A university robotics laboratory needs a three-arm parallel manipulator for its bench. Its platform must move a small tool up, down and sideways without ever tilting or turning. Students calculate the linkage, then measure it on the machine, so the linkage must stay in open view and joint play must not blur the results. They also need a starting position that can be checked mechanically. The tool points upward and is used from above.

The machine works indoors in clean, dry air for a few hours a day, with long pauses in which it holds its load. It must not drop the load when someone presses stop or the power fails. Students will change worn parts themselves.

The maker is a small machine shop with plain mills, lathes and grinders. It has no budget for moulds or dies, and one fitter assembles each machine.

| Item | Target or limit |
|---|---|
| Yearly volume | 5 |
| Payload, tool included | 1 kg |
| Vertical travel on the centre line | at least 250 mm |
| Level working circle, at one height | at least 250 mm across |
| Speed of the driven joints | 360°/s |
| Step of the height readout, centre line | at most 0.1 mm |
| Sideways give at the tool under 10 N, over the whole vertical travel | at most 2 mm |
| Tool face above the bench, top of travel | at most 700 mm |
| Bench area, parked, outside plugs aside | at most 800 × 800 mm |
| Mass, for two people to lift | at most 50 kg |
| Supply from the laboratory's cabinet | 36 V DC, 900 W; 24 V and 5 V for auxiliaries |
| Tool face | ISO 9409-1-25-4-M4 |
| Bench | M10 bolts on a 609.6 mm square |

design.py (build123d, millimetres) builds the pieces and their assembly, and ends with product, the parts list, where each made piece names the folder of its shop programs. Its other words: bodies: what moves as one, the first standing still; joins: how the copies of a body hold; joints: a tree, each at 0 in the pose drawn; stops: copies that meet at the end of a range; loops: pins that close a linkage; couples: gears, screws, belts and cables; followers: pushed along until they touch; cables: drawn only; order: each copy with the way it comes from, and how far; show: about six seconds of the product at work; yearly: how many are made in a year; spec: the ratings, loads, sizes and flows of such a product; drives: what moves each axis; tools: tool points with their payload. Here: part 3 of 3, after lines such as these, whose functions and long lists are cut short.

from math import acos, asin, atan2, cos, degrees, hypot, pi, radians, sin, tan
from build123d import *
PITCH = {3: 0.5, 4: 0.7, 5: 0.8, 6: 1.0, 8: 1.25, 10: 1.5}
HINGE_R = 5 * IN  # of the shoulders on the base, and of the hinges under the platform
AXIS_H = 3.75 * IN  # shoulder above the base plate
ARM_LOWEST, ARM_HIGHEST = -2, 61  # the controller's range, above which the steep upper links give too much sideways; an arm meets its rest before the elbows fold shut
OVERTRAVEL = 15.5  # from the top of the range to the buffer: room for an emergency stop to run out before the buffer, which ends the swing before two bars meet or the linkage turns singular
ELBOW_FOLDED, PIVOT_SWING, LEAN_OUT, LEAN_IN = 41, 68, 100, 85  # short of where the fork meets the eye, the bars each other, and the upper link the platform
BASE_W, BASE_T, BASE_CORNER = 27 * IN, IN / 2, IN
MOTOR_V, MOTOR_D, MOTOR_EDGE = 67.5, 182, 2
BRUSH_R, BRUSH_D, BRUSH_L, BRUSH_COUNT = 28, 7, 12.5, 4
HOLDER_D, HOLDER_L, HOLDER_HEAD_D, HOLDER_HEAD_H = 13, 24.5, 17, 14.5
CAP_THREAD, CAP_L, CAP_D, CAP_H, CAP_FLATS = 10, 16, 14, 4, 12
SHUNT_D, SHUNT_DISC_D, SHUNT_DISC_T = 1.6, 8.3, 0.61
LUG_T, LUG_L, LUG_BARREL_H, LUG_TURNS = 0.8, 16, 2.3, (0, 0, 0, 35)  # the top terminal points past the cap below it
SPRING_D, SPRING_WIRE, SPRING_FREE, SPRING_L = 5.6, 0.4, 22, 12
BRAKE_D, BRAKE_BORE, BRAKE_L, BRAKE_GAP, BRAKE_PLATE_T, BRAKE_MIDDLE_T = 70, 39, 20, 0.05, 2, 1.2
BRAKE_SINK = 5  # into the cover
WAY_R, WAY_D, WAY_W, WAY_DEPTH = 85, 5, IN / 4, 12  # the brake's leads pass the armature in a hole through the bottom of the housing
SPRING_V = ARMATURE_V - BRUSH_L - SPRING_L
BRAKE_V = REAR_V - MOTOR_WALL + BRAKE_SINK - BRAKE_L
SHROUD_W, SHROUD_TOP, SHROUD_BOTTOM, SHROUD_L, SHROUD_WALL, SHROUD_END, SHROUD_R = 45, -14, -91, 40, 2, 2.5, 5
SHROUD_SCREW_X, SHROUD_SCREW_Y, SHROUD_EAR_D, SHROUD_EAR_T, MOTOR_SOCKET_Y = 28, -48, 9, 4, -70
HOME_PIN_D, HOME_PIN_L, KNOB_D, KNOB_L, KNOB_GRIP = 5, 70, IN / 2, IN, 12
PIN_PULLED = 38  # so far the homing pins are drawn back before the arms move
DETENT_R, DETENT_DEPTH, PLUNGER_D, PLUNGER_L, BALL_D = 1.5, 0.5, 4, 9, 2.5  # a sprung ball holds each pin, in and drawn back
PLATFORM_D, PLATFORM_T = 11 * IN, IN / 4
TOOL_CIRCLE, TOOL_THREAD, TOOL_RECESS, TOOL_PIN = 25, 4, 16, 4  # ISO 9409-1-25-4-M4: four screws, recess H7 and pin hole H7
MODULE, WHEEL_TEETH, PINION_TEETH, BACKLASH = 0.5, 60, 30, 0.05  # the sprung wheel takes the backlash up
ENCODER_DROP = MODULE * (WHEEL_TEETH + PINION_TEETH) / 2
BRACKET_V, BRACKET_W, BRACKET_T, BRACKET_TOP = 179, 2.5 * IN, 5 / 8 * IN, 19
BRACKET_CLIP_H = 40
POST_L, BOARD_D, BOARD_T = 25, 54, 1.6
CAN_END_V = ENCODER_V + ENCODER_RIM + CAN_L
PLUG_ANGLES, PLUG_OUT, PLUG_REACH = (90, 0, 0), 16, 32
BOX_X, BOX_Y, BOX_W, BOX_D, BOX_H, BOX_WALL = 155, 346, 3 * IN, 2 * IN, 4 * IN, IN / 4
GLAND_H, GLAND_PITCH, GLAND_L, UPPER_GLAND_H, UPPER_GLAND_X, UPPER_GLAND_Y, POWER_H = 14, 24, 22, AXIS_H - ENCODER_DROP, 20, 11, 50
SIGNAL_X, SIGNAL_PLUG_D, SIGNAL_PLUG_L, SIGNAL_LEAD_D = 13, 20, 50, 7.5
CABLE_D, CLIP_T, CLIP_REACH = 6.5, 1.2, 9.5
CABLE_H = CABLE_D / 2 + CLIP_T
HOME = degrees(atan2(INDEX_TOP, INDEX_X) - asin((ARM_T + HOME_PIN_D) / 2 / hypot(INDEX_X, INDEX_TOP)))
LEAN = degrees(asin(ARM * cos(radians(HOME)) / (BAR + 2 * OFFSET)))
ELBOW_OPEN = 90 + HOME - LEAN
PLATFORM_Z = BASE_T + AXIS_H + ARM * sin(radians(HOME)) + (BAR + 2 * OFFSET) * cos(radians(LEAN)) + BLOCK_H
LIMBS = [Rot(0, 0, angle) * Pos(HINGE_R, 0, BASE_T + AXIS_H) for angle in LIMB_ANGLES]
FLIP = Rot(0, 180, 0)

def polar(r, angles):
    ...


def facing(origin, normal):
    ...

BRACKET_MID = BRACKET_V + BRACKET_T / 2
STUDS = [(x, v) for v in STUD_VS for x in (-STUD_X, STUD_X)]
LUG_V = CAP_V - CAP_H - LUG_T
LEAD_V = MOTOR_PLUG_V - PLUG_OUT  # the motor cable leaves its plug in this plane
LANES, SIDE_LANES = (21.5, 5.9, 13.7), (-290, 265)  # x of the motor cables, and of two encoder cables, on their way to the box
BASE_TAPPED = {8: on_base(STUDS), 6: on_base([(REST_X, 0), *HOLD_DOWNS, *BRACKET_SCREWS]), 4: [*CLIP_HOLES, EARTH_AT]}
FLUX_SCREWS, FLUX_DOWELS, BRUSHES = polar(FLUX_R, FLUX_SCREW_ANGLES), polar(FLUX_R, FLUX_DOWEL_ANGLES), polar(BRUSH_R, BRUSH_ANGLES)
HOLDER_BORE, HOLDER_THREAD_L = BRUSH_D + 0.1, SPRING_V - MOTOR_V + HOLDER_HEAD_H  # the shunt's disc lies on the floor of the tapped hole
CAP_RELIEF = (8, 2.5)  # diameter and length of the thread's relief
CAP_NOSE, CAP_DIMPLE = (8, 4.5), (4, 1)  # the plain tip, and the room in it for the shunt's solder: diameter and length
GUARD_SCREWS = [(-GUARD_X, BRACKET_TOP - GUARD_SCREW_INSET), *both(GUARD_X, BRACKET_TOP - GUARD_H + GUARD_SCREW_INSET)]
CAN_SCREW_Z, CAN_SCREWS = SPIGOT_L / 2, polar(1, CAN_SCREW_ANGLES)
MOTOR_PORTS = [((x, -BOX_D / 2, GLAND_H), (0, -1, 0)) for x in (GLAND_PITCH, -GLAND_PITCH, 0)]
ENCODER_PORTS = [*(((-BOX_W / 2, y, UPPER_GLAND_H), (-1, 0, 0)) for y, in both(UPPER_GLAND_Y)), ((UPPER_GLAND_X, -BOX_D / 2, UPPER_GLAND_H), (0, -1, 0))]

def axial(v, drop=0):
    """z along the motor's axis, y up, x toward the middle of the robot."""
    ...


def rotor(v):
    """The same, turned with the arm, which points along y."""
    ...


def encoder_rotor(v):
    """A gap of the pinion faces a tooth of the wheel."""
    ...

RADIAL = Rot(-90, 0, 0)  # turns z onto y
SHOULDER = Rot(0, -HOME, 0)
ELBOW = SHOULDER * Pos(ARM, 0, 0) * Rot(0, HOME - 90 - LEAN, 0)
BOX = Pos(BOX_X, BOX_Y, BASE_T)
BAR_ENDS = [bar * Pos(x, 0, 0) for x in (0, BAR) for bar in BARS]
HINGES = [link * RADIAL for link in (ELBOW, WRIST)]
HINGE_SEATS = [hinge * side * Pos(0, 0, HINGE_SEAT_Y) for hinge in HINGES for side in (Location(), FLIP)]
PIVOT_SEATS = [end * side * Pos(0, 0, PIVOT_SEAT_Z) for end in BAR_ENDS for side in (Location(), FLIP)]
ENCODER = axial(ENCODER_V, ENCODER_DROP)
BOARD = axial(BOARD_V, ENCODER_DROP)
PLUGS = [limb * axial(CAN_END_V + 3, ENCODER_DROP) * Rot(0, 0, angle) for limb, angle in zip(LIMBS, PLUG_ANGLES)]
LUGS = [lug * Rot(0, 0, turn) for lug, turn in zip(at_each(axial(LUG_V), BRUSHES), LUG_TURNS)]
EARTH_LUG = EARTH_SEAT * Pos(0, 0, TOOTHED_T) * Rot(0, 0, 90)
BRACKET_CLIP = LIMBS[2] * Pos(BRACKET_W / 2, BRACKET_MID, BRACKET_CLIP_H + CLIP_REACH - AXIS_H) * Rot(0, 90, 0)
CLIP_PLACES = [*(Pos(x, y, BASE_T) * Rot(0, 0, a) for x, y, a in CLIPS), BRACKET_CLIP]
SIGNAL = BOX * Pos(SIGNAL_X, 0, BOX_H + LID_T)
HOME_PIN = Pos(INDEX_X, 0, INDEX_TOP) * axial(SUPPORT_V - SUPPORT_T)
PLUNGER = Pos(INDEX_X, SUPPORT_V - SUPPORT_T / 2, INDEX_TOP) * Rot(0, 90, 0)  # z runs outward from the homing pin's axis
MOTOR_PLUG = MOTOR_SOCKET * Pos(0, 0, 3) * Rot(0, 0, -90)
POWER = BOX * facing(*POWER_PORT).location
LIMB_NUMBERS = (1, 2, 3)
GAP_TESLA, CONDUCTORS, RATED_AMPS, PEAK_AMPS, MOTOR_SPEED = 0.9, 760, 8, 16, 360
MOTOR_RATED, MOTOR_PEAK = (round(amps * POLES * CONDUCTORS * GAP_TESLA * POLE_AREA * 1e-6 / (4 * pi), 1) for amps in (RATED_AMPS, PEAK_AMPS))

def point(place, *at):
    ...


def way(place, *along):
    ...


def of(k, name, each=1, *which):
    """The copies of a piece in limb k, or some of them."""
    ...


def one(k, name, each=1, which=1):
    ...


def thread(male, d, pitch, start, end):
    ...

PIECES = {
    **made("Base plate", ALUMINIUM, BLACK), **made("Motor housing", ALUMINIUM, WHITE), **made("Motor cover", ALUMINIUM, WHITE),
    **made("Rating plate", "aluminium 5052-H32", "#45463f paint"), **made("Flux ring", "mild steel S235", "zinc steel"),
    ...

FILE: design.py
PIECES["Base plate"]["threads"] = [{**thread(False, 8, PITCH[8], 0, BASE_T), "from": [x, y, 0], "to": [x, y, BASE_T]} for x, y in BASE_TAPPED[8]]
PIECES["Brush cap"]["threads"] = [thread(True, CAP_THREAD, PITCH[CAP_THREAD], CAP_RELIEF[1], CAP_L - CAP_NOSE[1])]
PIECES["Brush holder"]["threads"] = [thread(False, CAP_THREAD, PITCH[CAP_THREAD], -HOLDER_HEAD_H, HOLDER_THREAD_L - HOLDER_HEAD_H - 2.3)]


def limb_bodies(k):
    def hinge(n):
        return of(k, "Hinge pin", 2, n) + [c for name in ("Fork bearing inner", "Hinge bearing inner", "Hinge screw") for c in of(k, name, 4, 2 * n - 1, 2 * n)]

    def cross_link(n):
        pivots = [c for name in ("Pivot bearing inner", "Pivot screw") for c in of(k, name, 8, *range(4 * n - 3, 4 * n + 1))]
        rings = [c for name in ("Fork bearing outer", "Hinge bearing outer") for c in of(k, name, 4, 2 * n - 1, 2 * n)]
        return of(k, "Cross link", 2, n) + rings + of(k, "Pivot pin", 4, 2 * n - 1, 2 * n) + of(k, "Pivot spacer", 4, 2 * n - 1, 2 * n) + pivots

    def bar(n):
        return of(k, "Long bar", 2, n) + of(k, "Pivot bearing outer", 8, 2 * n - 1, 2 * n, 2 * n + 3, 2 * n + 4)

    single = ("Lower arm", "Key", "Support bearing inner", "Motor shaft", "Armature hub", "Armature", "Encoder adapter", "Adapter set screw", "Encoder wheel", "Wheel set screw")
    arm = [one(k, name) for name in single] + [c for name in ("Clamp screw", "Brake disc", "Motor bearing inner") for c in of(k, name, 2)]
    return {f"arm {k}": arm + hinge(1), f"lower link {k}": cross_link(1), f"bar {k}a": bar(1), f"bar {k}b": bar(2), f"upper link {k}": cross_link(2),
            f"encoder {k}": [one(k, name) for name in ("Encoder shaft", "Encoder pinion", "Pinion set screw", "Code wheel", "Code wheel set screw")] + of(k, "Encoder bearing inner", 2),
            f"homing pin {k}": [one(k, "Homing knob"), one(k, "Homing pin")],
            f"plunger ball {k}": of(k, "Plunger ball")}, hinge(2) + of(k, "Hinge block") + of(k, "Block dowel") + of(k, "Block washer", 2) + of(k, "Block screw", 2)


BODIES = {"base": ["Base plate-1"], "platform": ["Platform-1", "Pointer seat-1", "Pointer-1"]}
for k in LIMB_NUMBERS:
    links, on_platform = limb_bodies(k)
    BODIES.update(links)
    BODIES["platform"] += on_platform

def limb_joins(k):
    """Glue is epoxy, good for 150 C inside the motor, and retaining compound on bearings. Studs, set screws and the screws of the linkage are set with medium threadlocker."""

    def pairs(how, name, count, seat, seats=1, pick=lambda i: 1):
        return [[one(k, name, count, i), one(k, seat, seats, pick(i)), how] for i in range(1, count + 1)]

    return [
        *pairs("clamp", "Lower arm", 1, "Motor shaft"), *pairs("press", "Stop pin", 1, "Support"), *pairs("glue", "Stop buffer", 1, "Stop pin"),
        *pairs("glue", "Magnet ring", 2, "Flux ring", 2, lambda i: i), *pairs("glue", "Armature", 1, "Armature hub"), *pairs("press", "Armature hub", 1, "Motor shaft"),
        *pairs("glue", "Brush holder", BRUSH_COUNT, "Motor housing"), *pairs("press", "Plate rivet", 2, "Motor cover"), *pairs("glue", "Type band", 1, "Encoder can"),
        *pairs("press", "Motor bearing inner", 2, "Motor shaft"), [one(k, "Motor bearing outer", 2, 1), one(k, "Motor housing"), "glue"],
        *pairs("press", "Support bearing outer", 1, "Support"),
        *pairs("glue", "Fork bearing outer", 4, "Cross link", 2, lambda i: (i + 1) // 2),
        *pairs("glue", "Hinge bearing outer", 4, "Cross link", 2, lambda i: (i + 1) // 2), *pairs("glue", "Pivot bearing outer", 8, "Long bar", 2, lambda i: (i - 1) // 2 % 2 + 1),
        *pairs("glue", "Encoder bearing outer", 2, "Encoder flange"), *pairs("solder", "Read head", 1, "Encoder board"),
        *pairs("press", "Homing pin", 1, "Homing knob"), *pairs("press", "Block dowel", 1, "Hinge block"),
        *[[c, "Base plate-1", "press"] for c in of(k, "Base dowel", 2) + of(k, "Bracket dowel", 2) + of(k, "Support dowel")],
        *[[c, one(k, "Motor housing" if i < 2 else "Motor cover"), "press"] for i, c in enumerate(of(k, "Flux dowel", 4))],
    ]


def hinge_at(place, limb):
    """A hinge about the z of this place."""
    return {"at": point(limb * place), "axis": way(limb * place, 0, 0, 1)}


PINS_DRAWN = {f"homing pin {k}": PIN_PULLED for k in LIMB_NUMBERS}


def limb_joints(k):
    limb, outward_up = LIMBS[k - 1], axial(0) * FLIP
    return [
        {"name": f"homing pin {k}", "type": "slide", "on": "base", "moves": f"homing pin {k}", **hinge_at(HOME_PIN * FLIP, limb), "range": [0, HOME_PIN_L - KNOB_GRIP], "comes_out": True,
         "holds_by": [one(k, "Plunger ball"), one(k, "Homing pin")]},
        {"name": f"plunger ball {k}", "type": "slide", "on": "base", "moves": f"plunger ball {k}", **hinge_at(PLUNGER, limb), "range": [0, DETENT_DEPTH]},
        {"name": f"shoulder {k}", "type": "hinge", "on": "base", "moves": f"arm {k}", **hinge_at(outward_up, limb), "range": [round(ARM_LOWEST - HOME, 1), round(ARM_HIGHEST - HOME, 1)],
         "after": PINS_DRAWN},
        {"name": f"encoder {k}", "type": "hinge", "on": "base", "moves": f"encoder {k}", **hinge_at(ENCODER * FLIP, limb)},
        {"name": f"elbow {k}", "type": "hinge", "on": f"arm {k}", "moves": f"lower link {k}", **hinge_at(HINGES[0], limb), "range": [round(ELBOW_FOLDED - ELBOW_OPEN), round(180 - ELBOW_OPEN)]},
        {"name": f"lower pivot {k}a", "type": "hinge", "on": f"lower link {k}", "moves": f"bar {k}a", **hinge_at(BAR_ENDS[0], limb), "range": [-PIVOT_SWING, PIVOT_SWING]},
        {"name": f"lower pivot {k}b", "type": "hinge", "on": f"lower link {k}", "moves": f"bar {k}b", **hinge_at(BAR_ENDS[1], limb), "range": [-PIVOT_SWING, PIVOT_SWING]},
        {"name": f"upper pivot {k}", "type": "hinge", "on": f"bar {k}a", "moves": f"upper link {k}", **hinge_at(BAR_ENDS[2], limb), "range": [-PIVOT_SWING, PIVOT_SWING]},
    ]


def cable(d, finish, *corners):
    """A cable on the base along these corners, each rounded as widely as its legs allow, up to five diameters."""
    spots = [Vector(*c) for c in corners]
    legs = [b - a for a, b in zip(spots, spots[1:])]
    turns = [0, *(tan(radians(a.get_angle(b)) / 2) for a, b in zip(legs, legs[1:])), 0]
    through = [(spots[0], legs[0])]
    for n in range(1, len(legs)):
        radius = min(5 * d, *(0.98 * legs[m].length / (turns[m] + turns[m + 1]) for m in (n - 1, n)))
        through += [(spots[n] + leg.normalized() * side * radius * turns[n], leg) for side, leg in ((-1, legs[n - 1]), (1, legs[n]))]
    through.append((spots[-1], legs[-1]))
    return {"d": d, "finish": finish, "through": [["base", [round(c, 2) for c in at], [round(c, 4) for c in leg.normalized()]] for at, leg in through]}


LOW = BASE_T + CABLE_H  # height of a cable that lies on the base


def port_point(port, out):
    return point(BOX * facing(*port).location, 0, 0, out)


# The cores of a motor cable: diameter, colour and place in the row; two of 1.5 mm2 for the armature, two of 0.25 mm2 for the brake
CORES = [(2.4, "red plastic", 1.3), (2.4, "black plastic", -1.3), (1.3, "white plastic", 3.3), (1.3, "blue plastic", -3.3)]
# A lead of 0.75 mm2 from each brush, two to a contact of the socket, looped so that the terminal cover can be laid aside: how far it runs straight, and its further corners
BRUSH_LEAD_D, BRUSH_LEAD_OUT, BARREL_V, CONTACTS_V = 1.9, (40, 40, 3, 3), LUG_V + LUG_BARREL_H, MOTOR_V - SHROUD_L + 8
BRUSH_LEADS = [[(BRUSHES[0][0], -82, 63), (-3.4, -68, 63)], [(BRUSHES[1][0], -82, 63), (3.4, -68, 63)],
               [(15, -42, BARREL_V), (15, -52, BARREL_V), (-1.4, -52, 63), (-1.4, -66, 63)],
               [(36.5, -21.5, BARREL_V), (18, -42.5, BARREL_V), (18, -63, BARREL_V), (18, -63, 63), (1.4, -66, 63)]]
# The encoder cables' ends lie in loops under the lid, which lifts by 80 mm: how far in each turns off, two corners, and the height from which it rises
SIGNAL_LOOPS = [(65, (-15, 5, 52), (-30, 11, 88), 72), (56, (25, -17, 57), (-10, -17, 77), 91), (28.5, (-1, 17, 90), (-19, -8, 92), 51)]
POWER_BACK = BOX_D / 2 - 8  # y of the power socket's contacts in the box


def in_box(d, colour, *corners):
    return cable(d, colour, *[point(BOX, *corner) for corner in corners])


def motor_cables(k):
    limb, lane, port = LIMBS[k - 1], LANES[k - 1], MOTOR_PORTS[k - 1]
    plug, gland = point(limb * MOTOR_PLUG, 0, -PLUG_REACH, PLUG_OUT), port_point(port, -10)
    drop, floor, centre = point(limb, -PLUG_REACH - 9, LEAD_V, MOTOR_SOCKET_Y), *(Vector(point(limb, x, LEAD_V, CABLE_H - AXIS_H)) for x in (-PLUG_REACH - 42, -HINGE_R))
    to_lane = (lane, floor.Y - 12, LOW) if k == 2 else tuple(floor + (centre - floor) * ((lane - floor.X) / (centre.X - floor.X)))
    across = BOX_Y - BOX_D / 2 - GLAND_L - 50 - 1.2 * (lane - LANES[2])
    cables = [cable(CABLE_D, "black rubber", plug, drop, tuple(floor), to_lane, (lane, across, LOW), (gland[0], across, gland[2]), gland)]
    front, way_v = limb * axial(0), BRAKE_V + BRAKE_L - BRAKE_SINK / 2
    for n, ((x, y), lug, corners) in enumerate(zip(BRUSHES, LUGS, BRUSH_LEADS)):
        cables.append(cable(SHUNT_D, "copper", point(front, x, y, SPRING_V - SHUNT_DISC_T), point(front, x, y, SPRING_V + SPRING_L)))  # the braid is longer by the brush's wear
        barrel = [point(limb * lug, 0, -LUG_L - out, LUG_BARREL_H) for out in (0, BRUSH_LEAD_OUT[n])]
        cables.append(cable(BRUSH_LEAD_D, CORES[n % 2][1], *barrel, *[point(front, *at) for at in (*corners, (*corners[-1][:2], CONTACTS_V))]))
    for side, (d, colour, _) in zip((-1, 1), CORES[2:]):
        corners = ((0.8, -BRAKE_D / 2, way_v), (0.8, -WAY_R, way_v), (0.8, -WAY_R, 36), (16, -80, 36), (16, -78, 58), (2.5, MOTOR_SOCKET_Y - 2.5, 58), (2.5, MOTOR_SOCKET_Y - 2.5, CONTACTS_V))
        cables.append(cable(d, colour, *[point(front, x * side, y, v) for x, y, v in corners]))
    (x, y, z), pole = port[0], port[0][0] / GLAND_PITCH * 8.5
    for d, colour, dx in CORES:  # folded in the box, so that the power socket comes out by 50 mm
        cables.append(in_box(d, colour, (x + dx, y + 10, z), (x + dx, 13, z), (x + dx, 13, 32), (x + dx, -13, 32), (pole + dx, -13, POWER_H), (pole + dx, POWER_BACK, POWER_H)))
    return cables


def encoder_cables(k):
    limb, port = LIMBS[k - 1], ENCODER_PORTS[k - 1]
    plug, gland = point(PLUGS[k - 1], 0, -PLUG_REACH, PLUG_OUT), port_point(port, -10)
    floor, clip, v = CABLE_H - AXIS_H, BRACKET_CLIP_H + CLIP_REACH - AXIS_H, CAN_END_V + 3 + PLUG_OUT
    side = BRACKET_W / 2 + CABLE_H
    route = [
        [(plug[0] - 40, *plug[1:]), (plug[0] - 40, *gland[1:])],
        [(*plug[:2], LOW), (SIDE_LANES[0], 20, LOW), (SIDE_LANES[0], gland[1], LOW), (0, gland[1], LOW), (50, *gland[1:])],
        [(*plug[:2], LOW), point(limb, 60, v, floor), point(limb, 45, 245, floor + 14), point(limb, side, BRACKET_MID + 14, clip), point(limb, side, BRACKET_V - 26, clip),
         point(limb, -70, BRACKET_V - 26, floor), (SIDE_LANES[1], -110, LOW), (SIDE_LANES[1], 266, LOW), (gland[0] + 30, 266, LOW), (gland[0], 266, gland[2])],
    ][k - 1]
    (turn, *loop, rise), (x, y) = SIGNAL_LOOPS[k - 1], polar(4, [-120 * k])[0]
    tail = cable(3.5, "grey plastic", gland, port_point(port, -turn), *[point(BOX, *at) for at in (*loop, (SIGNAL_X + x, y, rise))], point(SIGNAL, x, y, -8))
    coil = [point(limb * BOARD, x, y, BOARD_T + z) for x, y, z in ((0, 0, 0), (0, 0, 12), (20, 0, 12), (20, 20, 13), (-20, 20, 15), (-20, 0, 17), (0, 0, 17))]  # slack to draw the can off
    socket = point(limb * axial(CAN_END_V, ENCODER_DROP), 0, 0, -8)
    return [cable(CABLE_D, "#171a4a rubber", plug, *route, gland), tail, cable(3, "grey plastic", *coil, socket)]


def box_cables():
    """The earth wire, and the signal lead that loops from its plug toward the cabinet, as tightly as its 24 cores allow"""
    lug_x, lug_y, lug_z = point(BOX.inverse() * EARTH_LUG, 0, -LUG_L, LUG_BARREL_H)
    x, y, z = point(SIGNAL, 0, 0, 3 + SIGNAL_PLUG_L)
    earth = in_box(2.4, "#7fa428 plastic", (lug_x, lug_y, lug_z), (13, lug_y, lug_z), (13, lug_y, 22), (13, -10, 22), (6.5, -8, POWER_H - 9), (6.5, POWER_BACK, POWER_H - 9))
    return [earth, cable(SIGNAL_LEAD_D, "#3c3c34 rubber", (x, y, z), (x, y, z + 24), (x + 46, y + 10, z + 24), (x + 60, y + 55, SIGNAL_LEAD_D / 2), (x + 60, y + 120, SIGNAL_LEAD_D / 2))]


def put(copies, place=None, along=(0, 0, 1), travel=40):
    step = {"put": [copies] if isinstance(copies, str) else copies}
    return {**step, "from": way(place, *along), "travel": travel} if place is not None else step


def group(name, *steps):
    return {"group": name, "steps": list(steps)}


def bearing(k, name, each=1, which=1):
    return of(k, f"{name} inner", each, which) + of(k, f"{name} outer", each, which)


def drive_order(k):
    limb = LIMBS[k - 1]
    rear, front, arm = limb * axial(0), limb * axial(0) * FLIP, limb * rotor(0) * RADIAL

    def stator(n, side):
        return [put(of(k, "Flux dowel", 4, 2 * n - 1, 2 * n), side, travel=50), put(of(k, "Flux ring", 2, n), side, travel=50),
                put(of(k, "Flux screw", 8, *range(4 * n - 3, 4 * n + 1)), side, travel=55), put(of(k, "Magnet ring", 2, n), side, travel=50)]

    return [
        put(of(k, "Motor stud", 4) + of(k, "Base dowel", 2) + of(k, "Support dowel") + of(k, "Rest post"), limb, travel=30), put(of(k, "Arm rest"), limb, travel=30),
        group(f"rotor {k}", put(of(k, "Motor shaft")), put(of(k, "Armature hub"), rear, travel=70), put(of(k, "Armature"), front, travel=130),
              put(bearing(k, "Motor bearing", 2, 1), front, travel=115), put(bearing(k, "Motor bearing", 2, 2), rear, travel=50)),
        group(f"cover {k}", put(of(k, "Motor cover")), *stator(2, front), put(of(k, "Wave washer"), front), put(of(k, "Brake body") + of(k, "Brake disc", 2), front),
              put(of(k, "Brake screw", 3), rear), put(of(k, "Rating plate"), rear), put(of(k, "Plate rivet", 2), rear)),
        group(f"terminal cover {k}", put(of(k, "Terminal cover")), put(of(k, "Motor socket"), front), put(of(k, "Socket nut"), rear, travel=50)),
        group(f"motor {k}", put(of(k, "Motor housing")), *stator(1, rear), put(f"@rotor {k}", rear, travel=160), put(f"@cover {k}", rear, travel=60), put(of(k, "Cover screw", 6), rear),
              *[put(of(k, name, BRUSH_COUNT), front, travel=60) for name in ("Brush holder", "Brush", "Brush spring", "Shunt disc", "Brush cap", "Ring terminal", "Terminal screw")],
              put(f"@terminal cover {k}", front, travel=60), put(of(k, "Terminal cover screw", 2), front, travel=60),
              put(of(k, "Encoder adapter"), rear), put(of(k, "Encoder wheel"), rear), put(of(k, "Adapter set screw") + of(k, "Wheel set screw"), arm, travel=20),
              put(of(k, "Key"), arm, travel=20), put(of(k, "Lower arm"), front, travel=60), put(of(k, "Clamp screw", 2), limb * SHOULDER * FLIP)),
        put(f"@motor {k}", limb, travel=220),
        *[{"put": [one(k, name, 4, i)], "path": [way(limb, 0, 0, lift), way(limb, 0.4 * x, 0, 0)]} for name, lift in (("Motor washer", 24), ("Motor nut", 22)) for i, (x, _) in enumerate(STUDS, 1)],
        group(f"support {k}", put(of(k, "Support")), put(bearing(k, "Support bearing"), rear), put(of(k, "Stop pin"), rear), put(of(k, "Stop buffer"), rear)),
        {"put": [f"@support {k}"], "path": [way(front, 0, 0, 12), [0, 0, 200]]},
        put(of(k, "Foot block"), front, travel=20), put(of(k, "Base screw", 2), limb, travel=50), put(of(k, "Cross screw", 2), front, travel=30),
        {"put": of(k, "Motor plug"), "path": [way(front, 0, 0, 12), way(limb, -50, 0, 0)]},
    ]


def encoder_order(k):
    limb = LIMBS[k - 1]
    rear, front = limb * axial(0), limb * axial(0) * FLIP
    return [
        group(f"board {k}", put(of(k, "Encoder board")), put(of(k, "Read head"), front)),
        group(f"encoder {k}", put(of(k, "Encoder flange")), put(bearing(k, "Encoder bearing", 2, 1), front), put(bearing(k, "Encoder bearing", 2, 2), rear),
              put(of(k, "Encoder shaft"), rear, travel=60), put(of(k, "Encoder pinion"), front), put(of(k, "Pinion set screw"), limb * encoder_rotor(0) * RADIAL, travel=35),
              put(of(k, "Code wheel"), rear), put(of(k, "Code wheel set screw"), limb * encoder_rotor(0) * RADIAL, travel=35),
              put(of(k, "Board post", 3), rear), put(f"@board {k}", limb, (0, 0, -1), 70), put(of(k, "Board screw", 3), rear),
              put(of(k, "Encoder can"), rear, travel=80), put(of(k, "Encoder socket"), rear), put(of(k, "Type band"), limb * axial(0) * Rot(0, 0, 70), (0, 1, 0), 70),
              *[put(one(k, "Can screw", 3, i), rear, (x, y, 0), 15) for i, (x, y) in enumerate(CAN_SCREWS, 1)]),
        group(f"bracket {k}", put(of(k, "Encoder bracket")), put(f"@encoder {k}", rear), put(of(k, "Encoder screw", 3), front)),
        {"put": [f"@bracket {k}"], "path": [way(rear, 0, 0, 24), [0, 0, 200]]},
        put(of(k, "Bracket dowel", 2), limb), put(of(k, "Bracket screw", 2), limb), put(of(k, "Gear guard"), limb, (1, 0, 0), 70),
        *[{"put": of(k, "Guard screw", 3, i), "path": [way(rear, 0, 0, 22), way(rear, 0.6 * x, 0, 0), [0, 0, 150]]} for i, (x, _) in enumerate(GUARD_SCREWS, 1)],
        {"put": of(k, "Encoder plug"), "path": [way(rear, 0, 0, 12), [0, 0, 80]]},
    ]


def linkage_order(k):
    limb = LIMBS[k - 1]

    def bar(n):
        seats = [2 * n - 1, 2 * n, 2 * n + 3, 2 * n + 4]
        first, second = ([put(bearing(k, "Pivot bearing", 8, i), limb * PIVOT_SEATS[i - 1], travel=10) for i in seats[side::2]] for side in (1, 0))
        return group(f"bar {k}{n}", put(of(k, "Long bar", 2, n)), *first, put(of(k, "Pivot spacer", 4, n, n + 2), limb * ELBOW, travel=12), *second)

    return [
        bar(1), bar(2),
        group(f"parallelogram {k}", put(of(k, "Cross link", 2, 1)), *[put(f"@bar {k}{n}", limb * ELBOW, (1, 0, 0)) for n in (1, 2)], put(of(k, "Cross link", 2, 2), limb * ELBOW, (1, 0, 0)),
              put(of(k, "Pivot pin", 4), limb * ELBOW), put(of(k, "Pivot screw", 8, 1, 3, 5, 7), limb * ELBOW), put(of(k, "Pivot screw", 8, 2, 4, 6, 8), limb * ELBOW * FLIP)),
        put(f"@parallelogram {k}", limb * ELBOW, (1, 0, 0)), *hinge_order(k, 1),
    ]


def hinge_order(k, n):
    hinge = LIMBS[k - 1] * HINGES[n - 1]
    ends = ((2 * n - 1, hinge), (2 * n, hinge * FLIP))
    return [put(of(k, "Hinge pin", 2, n), hinge, travel=60), *[put(bearing(k, name, 4, i), side, travel=20) for name in ("Fork bearing", "Hinge bearing") for i, side in ends],
            *[put(of(k, "Hinge screw", 4, i), side, travel=20) for i, side in ends]]


def every(name, count):
    return [f"{name}-{i}" for i in range(1, count + 1)]


ABOVE, BELOW, EARTH_WASHERS = Location(), FLIP, every("Earth washer", 9)
ORDER = [
    put("Base plate-1"), put(EARTH_WASHERS[8], ABOVE), put("Earth terminal-1", ABOVE), put("Earth screw-1", ABOVE),
    put("Junction box-1", ABOVE, travel=150), put(EARTH_WASHERS[:4], BELOW), put(every("Box screw", 4), BELOW),
    *[put(f"Cable gland-{i}", facing(*port).location, travel=50) for i, port in enumerate(MOTOR_PORTS + ENCODER_PORTS, 1)],
    *[step for stage in (drive_order, encoder_order, linkage_order) for k in LIMB_NUMBERS for step in stage(k)],
    group("pointer", put("Pointer seat-1"), put("Pointer-1", ABOVE)),
    group("platform", put("Platform-1"), put("@pointer", BELOW), put(every("Hinge block", 3), BELOW),
          *[put(every(name, count), ABOVE) for name, count in (("Block dowel", 3), ("Block washer", 6), ("Block screw", 6))]),
    put("@platform", ABOVE, travel=60), *[step for k in LIMB_NUMBERS for step in hinge_order(k, 2)],
    put("Power socket-1", POWER), put(every("Socket screw", 4), POWER),
    group("lid", put("Box lid-1"), put("Signal socket-1", ABOVE)), put("@lid", ABOVE), put(EARTH_WASHERS[4:8], ABOVE), put(every("Lid screw", 4), ABOVE), put("Signal plug-1", ABOVE),
    *[put(f"{name}-{i}", place, travel=20 if place is BRACKET_CLIP else 180) for i, place in enumerate(CLIP_PLACES, 1) for name in ("Cable clip", "Clip screw")],
    *[step for k, limb in zip(LIMB_NUMBERS, LIMBS) for step in (group(f"pin {k}", put(of(k, "Homing knob")), put(of(k, "Homing pin"), limb * HOME_PIN)), put(f"@pin {k}", limb * HOME_PIN * FLIP, travel=60),
                                                               put(of(k, "Plunger body") + of(k, "Plunger ball"), limb * PLUNGER, travel=20))],
]


def shoulders(*angles):
    """Arm angles above level, as a move from the home position."""
    return {f"shoulder {k}": round(a - HOME, 1) for k, a in zip(LIMB_NUMBERS, angles)}


product = {
    "name": "Three-arm translational parallel manipulator",
    "yearly": 5,
    "pieces": PIECES,
    "bodies": BODIES,
    "joins": [["Pointer-1", "Pointer seat-1", "press"], ["Pointer seat-1", "Platform-1", "glue"], *[join for k in LIMB_NUMBERS for join in limb_joins(k)]],
    # The ranges are those of each joint alone; the controller keeps to the poses that all of them allow.
    "joints": [*[joint for k in LIMB_NUMBERS for joint in limb_joints(k)],
               {"name": "platform hinge 1", "type": "hinge", "on": "upper link 1", "moves": "platform", **hinge_at(HINGES[1], LIMBS[0]), "range": [round(LEAN - LEAN_OUT), round(LEAN + LEAN_IN)]}],
    "loops": [*[{"between": [f"bar {k}b", f"upper link {k}"], **hinge_at(BAR_ENDS[3], limb)} for k, limb in zip(LIMB_NUMBERS, LIMBS)],
              *[{"between": [f"upper link {k}", "platform"], **hinge_at(seat, LIMBS[k - 1])} for k in (2, 3) for seat in HINGE_SEATS[2:]]],  # each of these two hinges is listed at both its ears
    "couples": [{"follows": f"encoder {k}", "drive": f"shoulder {k}", "ratio": -WHEEL_TEETH / PINION_TEETH, "between": [one(k, "Encoder pinion"), one(k, "Encoder wheel")]} for k in LIMB_NUMBERS],
    "stops": [{"joint": f"shoulder {k}", "at": round(angle - HOME, 1), "between": [one(k, "Lower arm"), one(k, stop)]}
              for k in LIMB_NUMBERS for angle, stop in ((ARM_LOWEST, "Arm rest"), (ARM_HIGHEST + OVERTRAVEL, "Stop buffer"))],
    "followers": [{"joint": f"plunger ball {k}", "between": [one(k, "Plunger ball"), one(k, "Homing pin")], "toward": -1} for k in LIMB_NUMBERS],
    "drives": [{"joint": f"shoulder {k}", "by": [one(k, "Magnet ring", 2), one(k, "Armature")], "rated": MOTOR_RATED, "peak": MOTOR_PEAK, "speed": MOTOR_SPEED, "brake": True} for k in LIMB_NUMBERS],
    "tools": [{"on": "Platform-1", "at": [0, 0, round(PLATFORM_Z + PLATFORM_T, 2)], "payload_kg": 1}],
    # Supply rails, all from the control cabinet, which is left out:
    #   36 V DC, 8 A steady and 16 A peak a motor, from three fused current-mode amplifiers with an I2t limit.
    #     Amplifier 1, 2, 3 -> power socket, two poles each -> gland 1, 2, 3 -> screened cable 2 x 1.5 + 2 x 0.25 mm2 -> keyed motor plug and socket
    #     -> four leads of 0.75 mm2 -> ring terminals -> brush caps -> shunt discs -> shunts -> two plus and two minus brushes of motor 1, 2, 3.
    #   24 V DC, 0.5 A a brake, from three fused brake outputs; each is on only while its amplifier is enabled and without fault.
    #     Output 1, 2, 3 -> power socket, two poles each -> the thin cores of the same cables -> motor plug and socket -> brake 1, 2, 3.
    #     The thirteenth pole earths the base plate, through the earth terminal and its toothed washer; the fourteenth is spare.
    #   5 V DC, 0.2 A an encoder, from the counter card.
    #     Counter input 1, 2, 3 <- screened lead 24 x 0.08 mm2 <- signal plug, eight poles each <- gland 4, 5, 6 <- screened cable 8 x 0.14 mm2 <- M12 plug <- line driver board <- read head 1, 2, 3.
    #   The glands and the signal plug's shell clamp the screens all round, and sit in bare threads of box and lid.
    #     Lid -> box -> base plate: each by bare faces, and by four screws that have a bare thread at one end and a toothed washer under the head.
    # The cabinet's latching stop button opens two contactors in series, which cut the 36 V and 24 V rails at once and short the armatures (stop category 0).
    # The brakes then close by their springs within 30 ms and hold the arms both ways, as they do on any loss of power and when the robot is parked. There are no fans.
    # Each brake gives more than its motor's peak, and 2.5 times what the payload asks. Over the last 30 degrees before an arm's rest or buffer
    # the controller lowers its speed in proportion to the way left, so that such a stop ends short of the buffer, and lays the arm on its rest with under 0.1 J at worst.
    "cables": [*[c for k in LIMB_NUMBERS for c in motor_cables(k) + encoder_cables(k)], *box_cables()],
    "order": ORDER,
    "show": [{"move": PINS_DRAWN, "seconds": 0.5}, {"move": shoulders(15, 15, 15), "seconds": 1}, {"move": shoulders(0, 45, 45), "seconds": 1}, {"move": shoulders(45, 0, 45), "seconds": 1},
             {"move": shoulders(45, 45, 0), "seconds": 1}, {"move": shoulders(60, 60, 60), "seconds": 1.2}, {"move": shoulders(HOME, HOME, HOME), "seconds": 0.8}],
    "spec": {"grams": 40000, "volts": 36, "watts": 900, "mates": [["Platform-1", f"PCD {TOOL_CIRCLE}"]]},
}
